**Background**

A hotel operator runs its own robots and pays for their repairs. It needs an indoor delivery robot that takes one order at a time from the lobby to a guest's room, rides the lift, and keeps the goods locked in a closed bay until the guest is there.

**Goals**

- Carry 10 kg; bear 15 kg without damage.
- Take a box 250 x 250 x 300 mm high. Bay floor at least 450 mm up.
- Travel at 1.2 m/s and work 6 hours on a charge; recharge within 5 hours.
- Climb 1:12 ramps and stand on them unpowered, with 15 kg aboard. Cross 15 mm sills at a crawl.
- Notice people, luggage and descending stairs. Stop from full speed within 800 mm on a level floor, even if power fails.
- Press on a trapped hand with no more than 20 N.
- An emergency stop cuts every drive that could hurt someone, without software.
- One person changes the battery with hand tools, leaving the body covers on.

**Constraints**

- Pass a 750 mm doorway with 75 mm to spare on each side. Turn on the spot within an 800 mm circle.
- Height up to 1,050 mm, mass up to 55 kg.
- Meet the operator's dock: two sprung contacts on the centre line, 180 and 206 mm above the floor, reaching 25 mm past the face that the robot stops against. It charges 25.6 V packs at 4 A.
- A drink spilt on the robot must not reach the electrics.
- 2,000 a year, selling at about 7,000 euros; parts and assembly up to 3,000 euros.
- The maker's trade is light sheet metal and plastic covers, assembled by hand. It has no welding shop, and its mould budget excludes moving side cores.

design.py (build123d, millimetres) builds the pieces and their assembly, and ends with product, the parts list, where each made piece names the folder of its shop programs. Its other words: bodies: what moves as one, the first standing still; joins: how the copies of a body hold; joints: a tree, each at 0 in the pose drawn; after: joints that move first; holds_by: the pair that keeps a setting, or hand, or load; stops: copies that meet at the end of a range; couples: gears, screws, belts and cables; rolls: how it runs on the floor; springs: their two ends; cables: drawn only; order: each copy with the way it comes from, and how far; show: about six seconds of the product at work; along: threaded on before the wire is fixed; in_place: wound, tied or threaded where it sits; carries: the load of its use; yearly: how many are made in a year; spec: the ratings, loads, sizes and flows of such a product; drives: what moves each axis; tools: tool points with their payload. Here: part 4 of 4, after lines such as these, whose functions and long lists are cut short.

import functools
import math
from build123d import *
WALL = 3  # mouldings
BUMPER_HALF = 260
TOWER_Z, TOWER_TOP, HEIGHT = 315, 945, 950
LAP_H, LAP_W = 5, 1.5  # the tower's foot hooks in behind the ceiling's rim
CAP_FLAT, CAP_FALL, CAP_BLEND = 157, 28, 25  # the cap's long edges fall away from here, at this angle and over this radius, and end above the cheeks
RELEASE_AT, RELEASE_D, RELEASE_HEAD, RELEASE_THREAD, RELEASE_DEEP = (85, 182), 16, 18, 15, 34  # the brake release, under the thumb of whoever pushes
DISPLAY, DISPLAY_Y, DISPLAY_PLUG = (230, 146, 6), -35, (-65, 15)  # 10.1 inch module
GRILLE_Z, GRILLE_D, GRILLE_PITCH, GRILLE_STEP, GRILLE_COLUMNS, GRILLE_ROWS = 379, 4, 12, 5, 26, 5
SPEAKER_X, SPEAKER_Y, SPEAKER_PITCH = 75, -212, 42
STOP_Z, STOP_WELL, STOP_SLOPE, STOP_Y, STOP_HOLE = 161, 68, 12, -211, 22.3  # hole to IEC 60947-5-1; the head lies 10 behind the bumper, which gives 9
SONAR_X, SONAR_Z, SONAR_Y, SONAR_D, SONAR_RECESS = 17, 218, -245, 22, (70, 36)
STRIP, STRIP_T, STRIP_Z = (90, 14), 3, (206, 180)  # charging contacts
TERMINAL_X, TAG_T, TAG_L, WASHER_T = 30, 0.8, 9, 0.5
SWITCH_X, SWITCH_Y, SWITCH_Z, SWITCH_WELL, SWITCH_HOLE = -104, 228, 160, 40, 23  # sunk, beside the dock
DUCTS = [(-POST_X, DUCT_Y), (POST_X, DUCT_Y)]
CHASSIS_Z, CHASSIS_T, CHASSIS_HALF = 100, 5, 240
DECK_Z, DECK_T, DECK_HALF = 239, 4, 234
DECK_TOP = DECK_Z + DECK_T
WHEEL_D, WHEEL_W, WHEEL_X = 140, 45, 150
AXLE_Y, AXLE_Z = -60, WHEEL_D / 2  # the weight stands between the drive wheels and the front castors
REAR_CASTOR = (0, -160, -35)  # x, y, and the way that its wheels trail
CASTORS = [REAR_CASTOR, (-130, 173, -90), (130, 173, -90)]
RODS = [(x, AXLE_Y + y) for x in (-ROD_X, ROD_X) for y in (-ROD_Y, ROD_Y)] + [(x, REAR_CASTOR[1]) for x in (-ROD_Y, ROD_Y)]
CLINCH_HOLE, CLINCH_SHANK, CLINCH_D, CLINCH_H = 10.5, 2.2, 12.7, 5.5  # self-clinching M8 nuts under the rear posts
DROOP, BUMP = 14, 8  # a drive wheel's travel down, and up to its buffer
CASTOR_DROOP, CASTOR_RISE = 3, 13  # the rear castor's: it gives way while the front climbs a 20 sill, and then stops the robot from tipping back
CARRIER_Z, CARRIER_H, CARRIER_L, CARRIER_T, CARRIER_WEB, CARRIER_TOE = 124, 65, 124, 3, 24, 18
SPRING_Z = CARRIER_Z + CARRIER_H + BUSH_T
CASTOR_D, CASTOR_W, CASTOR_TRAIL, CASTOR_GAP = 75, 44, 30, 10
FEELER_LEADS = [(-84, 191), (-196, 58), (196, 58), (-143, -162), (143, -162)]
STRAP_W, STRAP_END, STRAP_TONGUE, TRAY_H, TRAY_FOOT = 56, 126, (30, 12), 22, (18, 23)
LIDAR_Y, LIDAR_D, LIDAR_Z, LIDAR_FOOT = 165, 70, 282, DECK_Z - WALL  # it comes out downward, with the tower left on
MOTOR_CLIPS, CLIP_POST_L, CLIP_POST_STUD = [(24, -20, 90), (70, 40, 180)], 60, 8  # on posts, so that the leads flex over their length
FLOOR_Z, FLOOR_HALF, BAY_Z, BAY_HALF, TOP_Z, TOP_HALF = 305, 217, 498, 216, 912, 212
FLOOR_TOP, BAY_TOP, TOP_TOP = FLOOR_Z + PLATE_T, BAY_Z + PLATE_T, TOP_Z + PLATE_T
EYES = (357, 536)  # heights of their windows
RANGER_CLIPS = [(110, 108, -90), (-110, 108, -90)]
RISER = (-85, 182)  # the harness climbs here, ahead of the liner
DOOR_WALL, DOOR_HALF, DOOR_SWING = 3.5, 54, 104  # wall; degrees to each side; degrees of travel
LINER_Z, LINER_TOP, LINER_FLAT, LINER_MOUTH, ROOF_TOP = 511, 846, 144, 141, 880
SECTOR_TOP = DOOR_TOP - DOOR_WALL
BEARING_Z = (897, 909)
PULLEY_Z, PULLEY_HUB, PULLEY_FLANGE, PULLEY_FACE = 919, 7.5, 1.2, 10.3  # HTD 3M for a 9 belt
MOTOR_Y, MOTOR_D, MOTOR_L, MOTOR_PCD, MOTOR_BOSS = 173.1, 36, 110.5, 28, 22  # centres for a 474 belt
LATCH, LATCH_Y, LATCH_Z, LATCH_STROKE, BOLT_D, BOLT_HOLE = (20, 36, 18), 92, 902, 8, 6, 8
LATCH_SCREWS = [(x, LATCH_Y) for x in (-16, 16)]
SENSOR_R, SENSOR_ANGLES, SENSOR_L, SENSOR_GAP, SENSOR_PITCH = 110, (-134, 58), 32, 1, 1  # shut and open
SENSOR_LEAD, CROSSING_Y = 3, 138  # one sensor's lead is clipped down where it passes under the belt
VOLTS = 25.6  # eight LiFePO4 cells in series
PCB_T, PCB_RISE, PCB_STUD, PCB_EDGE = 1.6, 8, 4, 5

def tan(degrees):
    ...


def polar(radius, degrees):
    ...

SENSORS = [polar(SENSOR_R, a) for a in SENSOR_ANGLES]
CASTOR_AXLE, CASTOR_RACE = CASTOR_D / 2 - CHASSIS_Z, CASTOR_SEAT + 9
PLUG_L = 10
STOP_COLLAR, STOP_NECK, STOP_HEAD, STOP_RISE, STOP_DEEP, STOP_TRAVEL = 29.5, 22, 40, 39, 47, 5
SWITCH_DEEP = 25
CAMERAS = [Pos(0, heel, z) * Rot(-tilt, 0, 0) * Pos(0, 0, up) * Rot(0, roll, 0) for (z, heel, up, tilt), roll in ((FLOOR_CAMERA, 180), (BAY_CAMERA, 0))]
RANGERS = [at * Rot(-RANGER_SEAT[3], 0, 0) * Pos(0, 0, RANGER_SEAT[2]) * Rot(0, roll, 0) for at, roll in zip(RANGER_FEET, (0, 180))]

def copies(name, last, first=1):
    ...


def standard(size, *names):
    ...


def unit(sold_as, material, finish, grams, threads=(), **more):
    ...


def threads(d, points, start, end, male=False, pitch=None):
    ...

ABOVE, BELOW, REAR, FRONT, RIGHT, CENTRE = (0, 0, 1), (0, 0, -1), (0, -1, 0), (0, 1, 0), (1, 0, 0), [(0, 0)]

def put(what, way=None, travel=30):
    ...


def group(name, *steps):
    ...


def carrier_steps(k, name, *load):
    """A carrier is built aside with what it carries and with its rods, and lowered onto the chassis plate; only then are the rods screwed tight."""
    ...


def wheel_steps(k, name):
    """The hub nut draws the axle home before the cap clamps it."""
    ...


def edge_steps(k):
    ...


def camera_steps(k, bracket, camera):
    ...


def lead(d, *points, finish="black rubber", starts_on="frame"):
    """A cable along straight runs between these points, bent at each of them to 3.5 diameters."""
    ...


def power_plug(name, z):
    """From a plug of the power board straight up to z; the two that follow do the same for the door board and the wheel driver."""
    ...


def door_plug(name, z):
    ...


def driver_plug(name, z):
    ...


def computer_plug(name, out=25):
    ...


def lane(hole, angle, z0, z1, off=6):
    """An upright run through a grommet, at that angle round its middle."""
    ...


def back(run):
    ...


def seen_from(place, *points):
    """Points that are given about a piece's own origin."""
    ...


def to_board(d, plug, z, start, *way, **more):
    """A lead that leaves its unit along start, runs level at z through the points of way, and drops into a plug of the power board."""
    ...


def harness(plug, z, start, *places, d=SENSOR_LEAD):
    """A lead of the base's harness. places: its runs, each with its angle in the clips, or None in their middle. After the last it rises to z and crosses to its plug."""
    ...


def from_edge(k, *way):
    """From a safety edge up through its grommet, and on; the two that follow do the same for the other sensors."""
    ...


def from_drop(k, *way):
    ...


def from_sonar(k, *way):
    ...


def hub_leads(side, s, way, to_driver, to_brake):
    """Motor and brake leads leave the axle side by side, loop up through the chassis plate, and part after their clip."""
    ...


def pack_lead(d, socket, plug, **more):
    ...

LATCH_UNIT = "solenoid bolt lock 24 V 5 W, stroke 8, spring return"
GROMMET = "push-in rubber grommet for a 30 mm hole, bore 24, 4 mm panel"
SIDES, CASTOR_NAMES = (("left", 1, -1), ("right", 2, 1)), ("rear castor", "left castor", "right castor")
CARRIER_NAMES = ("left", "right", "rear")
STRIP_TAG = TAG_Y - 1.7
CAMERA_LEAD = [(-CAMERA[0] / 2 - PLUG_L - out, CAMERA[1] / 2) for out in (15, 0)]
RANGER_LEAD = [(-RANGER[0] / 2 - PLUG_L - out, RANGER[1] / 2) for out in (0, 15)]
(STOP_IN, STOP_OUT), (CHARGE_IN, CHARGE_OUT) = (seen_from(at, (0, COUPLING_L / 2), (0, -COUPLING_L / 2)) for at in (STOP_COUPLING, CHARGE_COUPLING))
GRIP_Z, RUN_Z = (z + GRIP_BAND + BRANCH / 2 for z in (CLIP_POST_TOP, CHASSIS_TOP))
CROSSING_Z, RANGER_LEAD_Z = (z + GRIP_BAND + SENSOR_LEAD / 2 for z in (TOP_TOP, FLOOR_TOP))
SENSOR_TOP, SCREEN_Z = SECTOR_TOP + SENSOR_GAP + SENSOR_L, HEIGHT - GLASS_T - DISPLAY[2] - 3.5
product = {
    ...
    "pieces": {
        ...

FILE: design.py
        "Door pulley": unit("timing pulley HTD 3M, 60 teeth, 9 mm belt, bore 10", "aluminium 6061", "aluminium", 99,
                            [{"male": False, "d": 5, "pitch": 0.8, "from": [5, 0, PULLEY_HUB / 2], "to": [16.5, 0, PULLEY_HUB / 2]}]),
        "Motor pulley": unit("timing pulley HTD 3M, 24 teeth, 9 mm belt, bore 8", "aluminium 6061", "aluminium", 14,
                             [{"male": False, "d": 4, "pitch": 0.7, "from": [4, 0, PULLEY_HUB / 2], "to": [8, 0, PULLEY_HUB / 2]}]),
        "Door belt": unit("timing belt HTD 3M, 3 mm pitch, 9 wide, endless, 474 long, 158 teeth", "rubber", "black rubber", 9, flexible=True),
        "Latch solenoid": unit(LATCH_UNIT, "zinc steel", "zinc steel", 70, threads(4, [(x, 0) for x, _ in LATCH_SCREWS], TOP_Z - LATCH_Z, TOP_Z - LATCH_Z - 4)),
        "Latch bolt": unit(LATCH_UNIT, "steel", "steel", 9),
        "Door sensor": unit("inductive proximity sensor M8 x 1, 2 mm, NPN, 24 V, with lock nut", "brass", "nickel", 12, threads(8, CENTRE, 0, TOP_TOP - SECTOR_TOP - SENSOR_GAP, True, SENSOR_PITCH)),
        "Circlip": unit("shaft circlip DIN 471 10 x 1, groove 9.6 x 1.1", "spring steel", "blackened steel", 0.4, flexible=True),
        "Deck grommet": unit(GROMMET, "rubber", "black rubber", 3, flexible=True),
        "Tower grommet": unit(GROMMET, "rubber", "black rubber", 3, flexible=True),
        "Lead grommet": unit("push-in rubber grommet for a 16 mm hole, bore 11, 5 mm panel", "rubber", "black rubber", 1.5, flexible=True),
        "Cable grip": unit("nylon P-clip 8 mm, 10 wide, M4, black", "pa6", "black plastic", 0.75),
        "Trunk grip": unit("nylon P-clip 12 mm, 10 wide, M4, black", "pa6", "black plastic", 0.95),
        "Clip post": unit("male-female hexagon standoff M4 x 60 + 8, 7 across flats, brass", "brass", "nickel", 21,
                          threads(4, CENTRE, 0, -CLIP_POST_STUD, True) + threads(4, CENTRE, CLIP_POST_L, CLIP_POST_L - CLIP_POST_STUD)),
        "Lead grip": unit("nylon P-clip 3 mm, 10 wide, M4, black", "pa6", "black plastic", 0.5),
        "Board post": unit("brass hexagon board spacer M3 x 8, stud 4", "brass", "brass", 1.7, threads(3, CENTRE, 0, -PCB_STUD, True) + threads(3, CENTRE, PCB_RISE, 2)),
        "Slot nut": unit("slot nut M5 for slot 6", "zinc steel", "zinc steel", 2.5, [{"male": False, "d": 5, "pitch": 0.8, "from": [9.6, 0, 0], "to": [4.8, 0, 0]}]),
        "Rod washer": unit("thick washer DIN 7349 M6, 6.4 x 17 x 3", "zinc steel", "zinc steel", 4.6),
        "Clinch nut": unit("self-clinching nut M8 for a 10.5 mm hole", "zinc steel", "zinc steel", 4, threads(8, CENTRE, CLINCH_SHANK, -CLINCH_H)),
        **standard("BEARING 6900", "Door bearing outer ring", "Door bearing inner ring"),
        **standard("ISO7089 M3", "Strip washer"),
        **standard("DIN137 M3", "Spring washer"),
        **standard("ISO7045 M3x8", "Terminal screw"),
        **standard("NYLON M4", "Floor washer"),
        **standard("ISO2338 4x20", "Rail pin"),
        **standard("ISO2338 4x10", "Toe pin"),
        # The other machine and set screws that run in tapped metal are bought with a nylon locking patch to DIN 267-28; listed by their plain sizes
        **standard("ISO7045 M3x6", "Board screw", "Foot screw", "Drop screw", "Camera screw", "Motor screw"),
        **standard("ISO7380 M4x6", "Tray screw", "Clip screw"),
        **standard("ISO7380 M4x8", "Strap screw", "Driver screw", "Grip screw", "Floor screw", "Ceiling screw", "Computer screw", "Bracket screw",
                   "Bay screw", "Track screw", "Spindle screw", "Door screw", "Tension screw", "Latch screw", "Cap screw"),
        **standard("ISO7380 M4x12", "Housing screw"),
        **standard("ISO4762 M4x30", "Switch screw"),
        **standard("ISO4017 M5x8", "Castor screw"),
        **standard("ISO4017 M5x12", "Block screw"),
        **standard("ISO7380 M5x8", "Rail screw"),
        **standard("ISO7380 M5x30", "Hanger screw"),
        **standard("ISO7380 M6x12", "Buffer screw"),
        **standard("ISO7380 M6x16", "Rod screw", "Upright screw", "Pin screw"),
        **standard("ISO4762 M6x30", "Block bolt"),
        **standard("ISO4762 M6x80", "Axle bolt"),
        **standard("ISO4035 M14x1.5", "Hub nut"),  # it comes threaded on the motor's leads, and is set with thread lock
        **standard("ISO7040 M6", "Axle nut"),
        **standard("ISO4762 M8x16", "Standoff screw"),
        **standard("ISO4762 M8x80", "Post bolt"),
        **standard("ISO4026 M4x5", "Motor set screw"),
        **standard("ISO4026 M5x10", "Door set screw"),
        **standard("TAPPING 2.9x9.5", "Border screw", "Speaker screw", "Hatch screw", "Coupling screw"),
        **standard("TAPPING 2.9x13", "Liner screw"),
    },
    "bodies": {
        "frame": ["Chassis plate-1"],
        **{f"{side} carrier": [f"{name}-{k}" for name in ("Wheel carrier", "Axle block", "Axle cap", "Hub motor stator", "Wheel brake", "Hub nut")] + copies("Guide bush", 4 * k, 4 * k - 3)
           + [copy for name in ("Axle bolt", "Axle nut", "Toe pin") for copy in copies(name, 2 * k, 2 * k - 1)] for side, k, _ in SIDES},
        "rear carrier": ["Wheel carrier-3", "Castor block-1", "Castor mount-1", *copies("Guide bush", 12, 9), *copies("Block bolt", 2), *copies("Axle nut", 6, 5), *copies("Block screw", 4)],
        **{f"{side} wheel": [f"Hub motor rotor-{k}", f"Tyre-{k}"] for side, k, _ in SIDES},
        **{f"{name} hood": [f"Castor hood-{k}"] for k, name in enumerate(CASTOR_NAMES, 1)},
        **{f"{name} wheel": [f"Castor wheel-{k}"] for k, name in enumerate(CASTOR_NAMES, 1)},
        "door": ["Door spindle-1", "Door carrier-1", "Door panel-1", "Door pulley-1", "Door set screw-1", "Circlip-1", "Spindle spacer-1",
                 *copies("Door bearing inner ring", 2), *copies("Spindle screw", 3), *copies("Door screw", 4)],
        "door motor shaft": ["Door motor shaft-1", "Motor pulley-1", "Motor set screw-1"],
        "latch bolt": ["Latch bolt-1"],
        "lidar head": ["Lidar head-1"],
        "stop head": ["Emergency stop head-1"],
    },
    "joins": [
        *[[bush, f"Wheel carrier-{1 + k // 4}", "press"] for k, bush in enumerate(copies("Guide bush", 12))],  # sold oversize for an H7 hole and drawn as fitted
        *[[f"Rebound ring-{k}", f"Guide rod-{k}", "press"] for k in (1, 2, 3, 4, 5, 6)],
        *[[nut, "Deck-1", "press"] for nut in copies("Clinch nut", 2)],
        *[[f"Rail pin-{k}", f"Upright-{k}", "press"] for k in (1, 2, 3, 4)],
        *[[pin, f"Axle block-{1 + k // 2}", "press"] for k, pin in enumerate(copies("Toe pin", 4))],
        *[[hose, "Slot floor-1", "press"] for hose in copies("Drain hose", 2)],
        *[[f"Bumper switch-{k}", f"Backing block-{k}", "glue"] for k in (1, 2, 3, 4, 5)],  # self-adhesive
        *[[f"Door bearing outer ring-{k}", "Bearing housing-1", "press"] for k in (1, 2)],
        *[[f"Door buffer-{k}", f"Stop pin-{k}", "press"] for k in (1, 2)],
        *[[plug, "Top cap-1", "press"] for plug in copies("Cap plug", 4)],
        *[[f"Sensor sleeve-{k}", "Rear base shell-1" if k < 3 else "Front base shell-1", "press"] for k in (1, 2, 3, 4)],
        *[[pane, "Front tower shell-1", "glue"] for pane in copies("Camera window", 2) + copies("Stair window", 2)],
        *[[seal, "Top cap-1", "glue"] for seal in copies("Cap seal", 2)],  # self-adhesive
        *[[tape, f"{half} tower shell-1", "glue"] for tape in copies("Seam tape", 2) for half in ("Rear", "Front")],  # self-adhesive
        ["Stop coupling-1", "Trunk grip-3", "clamp"],
        ["Charge coupling-1", "Trunk grip-4", "clamp"],
        ["Main switch-1", "Front base shell-1", "snap"],
        ["Battery pad-1", "Battery-1", "glue"],  # self-adhesive
        ["Bay roof-1", "Bay liner-1", "glue"],
        *[["Screen tape-1", stuck, "glue"] for stuck in ("Top cap-1", "Touch screen-1")],
    ],
    "joints": [
        *[{"name": f"{side} suspension", "type": "slide", "on": "frame", "moves": f"{side} carrier", "at": [*rod, CARRIER_Z], "axis": ABOVE, "range": travel}
          for side, rod, travel in zip(CARRIER_NAMES, RODS[::2], ([-DROOP, BUMP], [-DROOP, BUMP], [-CASTOR_DROOP, CASTOR_RISE]))],
        *[{"name": f"{side} wheel", "type": "hinge", "on": f"{side} carrier", "moves": f"{side} wheel", "at": [s * WHEEL_X, AXLE_Y, AXLE_Z], "axis": [-1, 0, 0]} for side, _, s in SIDES],
        *[{"name": f"{name} swivel", "type": "hinge", "on": on, "moves": f"{name} hood", "at": [x, y, CHASSIS_Z - CASTOR_RACE], "axis": ABOVE}
          for name, on, (x, y, _) in zip(CASTOR_NAMES, ("rear carrier", "frame", "frame"), CASTORS)],
        *[{"name": f"{name} wheel", "type": "hinge", "on": f"{name} hood", "moves": f"{name} wheel", "at": Vector(x, y, CASTOR_D / 2) + Vector(polar(CASTOR_TRAIL, trail)), "axis": [*polar(1, trail - 90), 0]}
          for name, (x, y, trail) in zip(CASTOR_NAMES, CASTORS)],
        {"name": "latch", "type": "slide", "on": "frame", "moves": "latch bolt", "at": [0, LATCH_Y, LATCH_Z], "axis": FRONT, "range": [0, LATCH_STROKE]},
        {"name": "door", "type": "hinge", "on": "frame", "moves": "door", "at": [0, 0, BEARING_Z[1]], "axis": ABOVE, "range": [0, DOOR_SWING], "after": {"latch": LATCH_STROKE}},
        {"name": "door motor", "type": "hinge", "on": "frame", "moves": "door motor shaft", "at": [0, MOTOR_Y, TOP_TOP], "axis": ABOVE},
        {"name": "lidar", "type": "hinge", "on": "frame", "moves": "lidar head", "at": [0, LIDAR_Y, LIDAR_Z], "axis": ABOVE},
        {"name": "stop button", "type": "slide", "on": "frame", "moves": "stop head", "at": [0, STOP_Y - STOP_RISE, STOP_Z], "axis": FRONT, "range": [0, STOP_TRAVEL],
         "holds_by": ["Emergency stop head-1", "Emergency stop body-1"]},
    ],
    "stops": [
        *[{"joint": f"{side} suspension", "at": BUMP, "between": [f"Wheel carrier-{k}", f"Bump stop-{k}"]} for side, k, _ in SIDES],
        *[{"joint": f"{side} suspension", "at": -DROOP, "between": [f"Guide bush-{4 * k - 3}", f"Rebound ring-{2 * k - 1}"]} for side, k, _ in SIDES],
        {"joint": "rear suspension", "at": CASTOR_RISE, "between": ["Wheel carrier-3", "Castor buffer-1"]},
        {"joint": "rear suspension", "at": -CASTOR_DROOP, "between": ["Guide bush-9", "Rebound ring-5"]},
        *[{"joint": "door", "at": at, "between": ["Door carrier-1", f"Door buffer-{k}"]} for k, at in ((1, 0), (2, DOOR_SWING))],
        *[{"joint": "latch", "at": at, "between": ["Latch bolt-1", "Latch solenoid-1"]} for at in (0, LATCH_STROKE)],
        {"joint": "stop button", "at": STOP_TRAVEL, "between": ["Emergency stop head-1", "Emergency stop body-1"]},
    ],
    "couples": [{"follows": "door motor", "drive": "door", "between": ["Motor pulley-1", "Door pulley-1"], "belt": "Door belt-1"}],
    "springs": [{"copy": copy, "from": ["frame", [x, y, DECK_Z]], "to": [f"{CARRIER_NAMES[k // 2]} carrier", [x, y, SPRING_Z]]}
                for k, (copy, (x, y)) in enumerate(zip(copies("Suspension spring", 4) + copies("Castor spring", 2), RODS))],
    "rolls": {"along": FRONT, "wheels": [[f"{side} wheel", f"Tyre-{k}"] for side, k, _ in SIDES] + [[f"{name} wheel", f"Castor wheel-{k}"] for k, name in enumerate(CASTOR_NAMES, 1)]},
    "drives": [
        *[{"joint": f"{side} wheel", "by": [f"Hub motor stator-{k}", f"Hub motor rotor-{k}"], "rated": 5, "peak": 9, "speed": 982, "brake": True} for side, k, _ in SIDES],  # 1.2 m/s
        {"joint": "door", "by": ["Door motor-1", "Door motor shaft-1"], "rated": 2, "peak": 2.3, "speed": 60},  # held to this by the bridge's current limit
        {"joint": "latch", "by": ["Latch solenoid-1", "Latch bolt-1"], "rated": 2, "peak": 8, "speed": 80},
        {"joint": "lidar", "by": ["Lidar base-1", "Lidar head-1"], "rated": 0.01, "peak": 0.02, "speed": 3600},
    ],
    "tools": [{"on": "Bay liner-1", "at": [0, 0, LINER_Z + WALL], "payload_kg": 10}],
    "carries": [{"on": ["Bay liner-1"], "newtons": 150}],
    # Rails
    #   pack     25.6 V, 30 A: the battery, behind its own fuse and BMS, which the main switch turns on. Charged at 4 A from the strips through fuse F2 and diodes, which keep them dead.
    #   drives   25.6 V, 14 A rated and 24 A peak: the pack through the 30 A relays K1 and K2 in series; R6 charges the driver before K2 closes.
    #            Each NC contact of the stop button feeds one coil, so it cuts wheels, brakes, door and latch twice. The controller tests both relays before each start.
    #   brakes   25.6 V, 0.9 A: the drives' rail through fuse F6 and relay K3, which drops with K2. At rest K3 gives the brakes to the release button, which feeds them
    #            from the pack through F5 while it is held; its second contact wakes a pack that is switched off. The robot shuts down with a tenth of its charge left for this.
    #   12 V, 3 A: converter on the power board, for computer, relay coils, stair and ultrasonic sensors. Door board and door sensors take the pack behind fuse F4.
    #   5 V: the computer's USB for lidar, cameras and screen; a regulator on each board for its logic, the drop sensors and the door motor's encoder.
    # Loads
    #   hub motors, with Hall sensors and encoders: wheel driver, one lead each through the axle. Brakes: power board, a second lead beside it.
    #   door motor and encoder, latch, two door sensors: door board, up the riser.
    #   safety edges, drop and stair sensors, both stop contacts and the dock's voltage: the power board's controller. On a trip it drops the driver's quick-stop input,
    #   so that the motors brake, and opens the relays after 0.6 s; at once, if the driver does not report braking within 40 ms.
    #   charge gauge, ultrasonic sensors and both boards: RS485 to the computer. Loudspeakers: the computer's amplifier.
    # Each lead to a skirt, the hatch or the cap has a plug there, and a loop that lets the cover stand a hand's width off while it is plugged.
    "cables": [
        pack_lead(7, "power", "battery", finish="red rubber"),
        pack_lead(4, "data", "pack"),
        to_board(7, "wheels", 226, driver_plug("supply", 226), finish="red rubber"),
        to_board(3, "enable", 225, driver_plug("enable", 225), (110, 96)),
        *[lead(2.5, (TAG_L - TERMINAL_X, STRIP_TAG, z), (0, STRIP_TAG, z), (20, y, z), (42, y, z), (42, y, CHARGE_IN[2]), (CHARGE_IN[0], y, CHARGE_IN[2]), finish=colour)
          for z, y, colour in zip(STRIP_Z, (CHARGE_IN[1] + 1.3, CHARGE_IN[1] - 1.3), ("red rubber", "black rubber"))],
        to_board(5, "charge", CHARGE_OUT[2], [CHARGE_OUT], (-64, CHARGE_OUT[1]), (-64, 132), (-104, 132)),
        lead(4, (19, -188, STOP_Z), (72, -192, STOP_Z), (72, *STOP_IN[1:]), STOP_IN, finish="yellow rubber"),
        harness("stop", 188, [STOP_OUT, (-82, *STOP_OUT[1:])], ("rear left", 180), ("spine", None), ("trunk", None), d=4),
        harness("sonar 1", 146, from_sonar(1, (-125, -204, SONAR_Z), (-92, -212, 150), (-92, -212, RUN_Z + 3)), ("rear left", 78), ("spine", 40), ("trunk", 40)),
        harness("drop 1", 166, from_drop(1, (-104, -196, RUN_Z)), ("rear left", -78), ("spine", -40), ("trunk", -40)),
        harness("bumper 4", 156, from_edge(4, (-124, -182, RUN_Z + 4), (-96, -188, RUN_Z)), ("rear left", 0), ("spine", 0), ("trunk", 0)),
        harness("sonar 2", 151, from_sonar(2, (125, -204, SONAR_Z), (92, -212, 150), (92, -212, RUN_Z + 3)), ("rear right", 60), ("spine", 80), ("trunk", 80)),
        harness("drop 2", 171, from_drop(2, (104, -196, RUN_Z)), ("rear right", -60), ("spine", -80), ("trunk", -80)),
        harness("bumper 5", 195, from_edge(5, (124, -182, RUN_Z + 4), (96, -188, RUN_Z)), ("rear right", 180), ("spine", 120), ("trunk", 120)),
        harness("sonar 4", 141, from_sonar(4, (150, 186, 190), (82, 190, 160), (82, 190, RUN_Z + 2)), ("front right", 120), ("right", 240), ("trunk", 240)),
        harness("drop 4", 178, from_drop(4, (86, 200, RUN_Z + 12)), ("front right", 0), ("right", 120), ("trunk", 200)),
        harness("bumper 3", 202, from_edge(3, (166, 66, RUN_Z)), ("right", 0), ("trunk", 160)),
        harness("sonar 3", 156, from_sonar(3, (-150, 186, 200), (-90, 186, 175), (-90, 197, RUN_Z + 2)), ("front left", 90)),
        harness("switch", 140, [(SWITCH_X, y, SWITCH_Z) for y in (SWITCH_Y - SWITCH_DEEP, 150)] + [(-96, 150, 138), (-96, 193, 138), (-96, 193, RUN_Z)], ("front left", 0)),
        harness("drop 3", 165, from_drop(3, (-90, 206, RUN_Z + 10)), ("front left", 180)),
        harness("bumper 1", 172, from_edge(1), ("front left", 270)),
        to_board(SENSOR_LEAD, "bumper 2", 138, from_edge(2), FEELER_LEADS[1], (-160, 68)),
        *hub_leads("left", -1, ((-20, -20), (42, -20)), [(66, -10, 195), *back(driver_plug("left", 195))], [(42, -20, 210), (-62, -10, 210), *back(power_plug("brake 1", 210))]),
        *hub_leads("right", 1, ((70, 15), (70, 76)), back(driver_plug("right", GRIP_Z)), [(70, 76, 233), (-60, 60, 233), *back(power_plug("brake 2", 233))]),
        lead(SENSOR_LEAD, *seen_from(RANGERS[0], *RANGER_LEAD), (-160, 110, 345), *lane(DUCTS[0], 180, 345, 215), *back(power_plug("stair 1", 208))),
        lead(SENSOR_LEAD, *seen_from(RANGERS[1], *RANGER_LEAD), *((x, RANGER_CLIPS[0][1], RANGER_LEAD_Z) for x in (146, -130)), (-150, 90, 328),
             *lane(DUCTS[0], 0, 328, 222), *back(power_plug("stair 2", 215))),
        lead(4, (*RELEASE_AT, HEIGHT - RELEASE_DEEP), (*RELEASE_AT, 895), (40, 202, 895), (0, 202, 845), (-45, 202, 885), *lane(RISER, 0, 885, 465, 0),
             *lane(DUCTS[0], 0, 400, 188, 0), (-148, 95, 188), (-160, 150, 188), *back(power_plug("release", 170))),
        lead(5, *power_plug("tower", 160), *lane(DUCTS[0], 90, 205, 360), *back(door_plug("tower", 360))),
        lead(4, *power_plug("computer", 170), (-150, 80, 195), *lane(DUCTS[0], -90, 215, 335), (-165, -110, 333), *back(computer_plug("supply", 40))),
        lead(4, *driver_plug("bus", 190), (150, 85, 200), *lane(DUCTS[1], -60, 205, 345), *back(computer_plug("wheels"))),
        lead(3.5, (LIDAR_D / 2 + PLUG_L, LIDAR_Y, DECK_TOP + 5), (90, LIDAR_Y, DECK_TOP + 5), *lane(DUCTS[1], 120, DECK_TOP + 5, 335), *back(computer_plug("lidar", 45))),
        lead(3, *door_plug("bus", 350), (-60, -85, 340), *back(computer_plug("door", 20))),
        *[lead(4, *computer_plug(f"speaker {k}", 55), (x, -160, GRILLE_Z), (x, SPEAKER_Y + 33, GRILLE_Z)) for k, x in ((1, -SPEAKER_X), (2, SPEAKER_X))],
        lead(3.5, *computer_plug("camera 1"), *seen_from(CAMERAS[0], *CAMERA_LEAD)),
        lead(3.5, *computer_plug("camera 2"), *lane(RISER, 30, 400, EYES[1]), *seen_from(CAMERAS[1], *CAMERA_LEAD)),
        lead(4, *computer_plug("screen"), *lane(RISER, -30, 415, SCREEN_Z), (DISPLAY_PLUG[0], 100, SCREEN_Z), (DISPLAY_PLUG[0], DISPLAY_PLUG[1] + PLUG_L, SCREEN_Z)),
        lead(4, *door_plug("motor", 370), *lane(RISER, 90, 402, 780), (0, MOTOR_Y, 780), (0, MOTOR_Y, TOP_TOP - MOTOR_L)),

        lead(3, *door_plug("latch", 380), *lane(RISER, -90, 450, LATCH_Z), (0, 130, LATCH_Z), (0, LATCH_Y + LATCH[1] / 2, LATCH_Z)),
        lead(SENSOR_LEAD, *door_plug("shut", 390), *lane(RISER, 210, 435, 934), (*SENSORS[0], 934), (*SENSORS[0], SENSOR_TOP)),
        lead(SENSOR_LEAD, *door_plug("open", 360), *lane(RISER, 150, 418, 938), (-55, 175, 938), (-40, CROSSING_Y, CROSSING_Z), (40, CROSSING_Y, CROSSING_Z), (58, 120, 934), (*SENSORS[1], 934), (*SENSORS[1], SENSOR_TOP)),
    ],
    "order": [
        # running gear
        put("Chassis plate-1"),
        put(copies("Standoff", 4), ABOVE), put(copies("Standoff screw", 4), BELOW),
        *wheel_steps(1, "left drive"), *wheel_steps(2, "right drive"), *carrier_steps(3, "rear support", put("Castor block-1", BELOW), put(copies("Block bolt", 2), BELOW, 45)),
        put(copies("Suspension spring", 4) + copies("Castor spring", 2), ABOVE, 60),
        *[put([f"Castor mount-{k}", f"Castor hood-{k}", f"Castor wheel-{k}"], BELOW, 110) for k in (1, 2, 3)],
        *[{"put": [screw], "path": [[0, 0, -13], [0, 70 * (k % 2) - 35, 0]]} for k, screw in enumerate(copies("Block screw", 4) + copies("Castor screw", 8))],
        *[step for k in (1, 2, 3, 4, 5) for step in edge_steps(k)], put(copies("Bumper mount", 4), BELOW), put(copies("Bumper peg", 4), BELOW), put(copies("Lead grommet", 7), ABOVE),
        put(copies("Drop sensor", 4), ABOVE), put(copies("Drop screw", 8), ABOVE),
        # supply
        put("Battery tray-1", ABOVE, 140), put(copies("Tray screw", 2), ABOVE, 145), put("Battery-1", ABOVE, 140), put("Battery pad-1", ABOVE),
        {"put": ["Battery strap-1"], "path": [[0, STRAP_TONGUE[1], 0], [0, 0, 140]]}, put(copies("Strap screw", 2), ABOVE, 145),
        put("Wheel driver-1", ABOVE, 140), put(copies("Driver screw", 4), ABOVE, 145),
        put(copies("Board post", 4), ABOVE, 145), put("Power board-1", ABOVE, 140), put(copies("Board screw", 4), ABOVE, 140),
        # harness
        put(copies("Cable grip", 10) + copies("Trunk grip", 2), ABOVE, 145),
        group("stop coupling", put("Trunk grip-3"), put("Stop coupling-1", RIGHT)), put("@stop coupling", ABOVE, 145), put(copies("Clip screw", 13), ABOVE, 145),
        put(copies("Clip post", 2), ABOVE, 145), put(copies("Cable grip", 12, 11), ABOVE, 80), put(copies("Grip screw", 2), ABOVE, 80),
        # deck and drains; the hoses are pushed onto their spouts by hand while the sides are open
        group("deck", put("Deck-1"), put(copies("Clinch nut", 2), BELOW), put(copies("Buffer post", 3), BELOW), put(copies("Buffer screw", 3), ABOVE),
              put(copies("Bump stop", 2) + ["Castor buffer-1"], BELOW),
              put(copies("Deck grommet", 2), ABOVE), put(["Lidar base-1", "Lidar head-1"], BELOW, 110), put(copies("Foot screw", 4), BELOW, 60)),
        put("@deck", ABOVE, 60), put(copies("Rod screw", 12, 7), ABOVE), put(copies("Standoff screw", 6, 5), ABOVE),
        put("Slot floor-1", ABOVE, 80), put(copies("Floor washer", 4), ABOVE, 60), put(copies("Floor screw", 4), ABOVE, 60), put(copies("Drain hose", 2), BELOW, 190),
        # base shells
        group("rear skirt", put("Rear base shell-1"), put(["Emergency stop body-1", "Emergency stop head-1"], REAR, 60), put("Emergency stop nut-1", FRONT),
              put("Emergency stop contacts-1", FRONT), *[put([f"Ultrasonic sensor-{k}", f"Sensor sleeve-{k}"], REAR) for k in (1, 2)]),
        put("@rear skirt", REAR, 250),
        group("front skirt", put("Front base shell-1"), put("Main switch-1", FRONT, 50), *[put([f"Ultrasonic sensor-{k}", f"Sensor sleeve-{k}"], FRONT, 40) for k in (3, 4)]),
        put("@front skirt", FRONT, 250), put(copies("Base screw", 4), BELOW), put(copies("Base screw", 8, 5), BELOW, 170),
        group("hatch", put("Battery hatch-1"), put(copies("Charging strip", 2), FRONT), put(copies("Contact sleeve", 4), REAR),
              put(copies("Ring terminal", 2) + copies("Strip washer", 2), REAR), put(copies("Spring washer", 4), REAR), put(copies("Terminal screw", 4), REAR),
              put("Trunk grip-4", REAR), put("Charge coupling-1", RIGHT, 100), put("Coupling screw-1", REAR)),
        put("@hatch", FRONT), put(copies("Hatch screw", 4), FRONT),
        put("Bumper-1", BELOW, 110), put(copies("Bumper hanger", 10), BELOW), put(copies("Bumper disc", 8), BELOW),
        {"put": ["Bumper bridge-1"], "path": [[0, 0, -23], [0, -60, 0]]}, put(copies("Hanger screw", 10), BELOW, 50),
        put(copies("Slot post", 4), ABOVE, 60),
        # tower frame
        group("tower foot", put("Tower floor-1"), put(copies("Tower grommet", 2), ABOVE), put(copies("Upright", 4), ABOVE), put(copies("Upright screw", 4), BELOW),
              put("Slot ceiling-1", BELOW), put(copies("Ceiling screw", 4), BELOW)),
        put("@tower foot", ABOVE), put(copies("Post bolt", 4), ABOVE, 90),
        put("Computer-1", ABOVE), put(copies("Computer screw", 4), ABOVE, 60), put(copies("Antenna", 2), ABOVE),
        put(copies("Board post", 8, 5), ABOVE), put("Door board-1", ABOVE), put(copies("Board screw", 8, 5), ABOVE), *camera_steps(1, "Tilted bracket-1", "Depth camera-1"),
        *camera_steps(3, "Stair bracket-1", "Stair sensor-1"), *camera_steps(4, "Stair bracket-2", "Stair sensor-2"), put(copies("Lead grip", 3, 2), ABOVE), put(copies("Grip screw", 5, 4), ABOVE),
        # bay
        put(copies("Rail pin", 2), REAR), put(copies("Rail pin", 4, 3), FRONT), put(copies("Slot nut", 4), ABOVE, 440),
        group("bay", put("Bay plate-1"), put(copies("Bay rail", 2), BELOW), put(copies("Bay screw", 4), BELOW), put("Tower grommet-3", ABOVE), *camera_steps(2, "Camera bracket-1", "Depth camera-2"),
              put("Door track-1", ABOVE, 60), put(copies("Track screw", 5), ABOVE), put("Bay liner-1", ABOVE, 60), put(copies("Liner screw", 4), BELOW), put("Bay roof-1", ABOVE)),
        put("@bay", ABOVE, 440), put(copies("Rail screw", 2), REAR), put(copies("Rail screw", 4, 3), FRONT),
        # door and its drive
        group("pivot", put("Bearing housing-1"), put(["Door bearing outer ring-1", "Door bearing inner ring-1"], ABOVE), put(["Bearing spacer-1", "Spindle spacer-1"], ABOVE),
              put(["Door bearing outer ring-2", "Door bearing inner ring-2"], ABOVE), put("Door spindle-1", BELOW, 50), put("Circlip-1", ABOVE),
              put("Door carrier-1", BELOW), put(copies("Spindle screw", 3), BELOW), {"put": ["Door panel-1"], "path": [[0, 0, 5], [0, -100, 0]]}, put(copies("Door screw", 4), ABOVE)),
        group("gear motor", put(["Door motor-1", "Door motor shaft-1"]), put("Motor plate-1", ABOVE), put(copies("Motor screw", 4), ABOVE), put("Motor pulley-1", ABOVE), put("Motor set screw-1", RIGHT, 45)),
        group("head", put("Top plate-1"), put(copies("Tower grommet", 5, 4), ABOVE), put(copies("Stop pin", 2), BELOW), put(copies("Pin screw", 2), ABOVE), put(copies("Door buffer", 2), BELOW),
              put("Lead grip-1", ABOVE), put("Grip screw-3", ABOVE), put("@pivot", BELOW, 50), put(copies("Housing screw", 4), ABOVE, 40),
              {"put": ["Latch solenoid-1", "Latch bolt-1"], "path": [[0, 15, 0], [0, 0, -40]]}, put(copies("Latch screw", 2), ABOVE), put(copies("Door sensor", 2), ABOVE, 50),
              put("Door pulley-1", ABOVE), put("Door set screw-1", RIGHT), put("@gear motor", ABOVE, 140),
              {"put": ["Door belt-1"], "in_place": "wound"},  # the endless belt is laid over both pulleys while the motor plate is loose
              put(copies("Tension screw", 2), ABOVE)),
        put("@head", ABOVE, 420), put(copies("Upright screw", 8, 5), ABOVE),
        # tower shells
        group("rear shell", put("Rear tower shell-1"), put("Door border-1", FRONT, 240), put(copies("Border screw", 6), FRONT), put(copies("Loudspeaker", 2), FRONT), put(copies("Speaker screw", 8), FRONT, 50)),
        {"put": ["@rear shell"], "path": [[0, 0, LAP_H], [0, -250, 0]]},
        group("front shell", put("Front tower shell-1"), put(copies("Camera window", 2) + copies("Stair window", 2), FRONT)),
        {"put": ["@front shell"], "path": [[0, 0, LAP_H], [0, 250, 0]]},
        put(copies("Tower screw", 4), ABOVE, 40), *[{"put": [f"Seam tape-{k}"], "path": [[-s * 60, 0, -3], [0, 0, 40]]} for _, k, s in SIDES],
        group("cap", put("Top cap-1"), *[put(f"Cap seal-{k}", (s, 0, -tan(CAP_FALL))) for _, k, s in SIDES], put("Release button-1", ABOVE, 40), put("Release button nut-1", BELOW, 40)),
        put("@cap", ABOVE, 40), put(copies("Cap screw", 4), ABOVE, 45), put(copies("Cap plug", 4), ABOVE), put("Screen tape-1", ABOVE), put("Touch screen-1", ABOVE),
    ],
    "show": [
        {"move": {"rear castor swivel": -90 - REAR_CASTOR[2], "lidar": 360}, "seconds": 0.4},
        {"move": {"roll": 400, "lidar": 1800}, "seconds": 1.6},
        {"move": {"latch": LATCH_STROKE}, "seconds": 0.2},
        {"move": {"door": DOOR_SWING}, "seconds": 2},
        {"move": {"door": 0}, "seconds": 2},
        {"move": {"latch": 0}, "seconds": 0.2},
    ],
    "spec": {"size": [2 * BUMPER_HALF, 2 * BUMPER_HALF, HEIGHT], "grams": 48000, "volts": VOLTS, "watts": 50, "run_hours": 6},
}
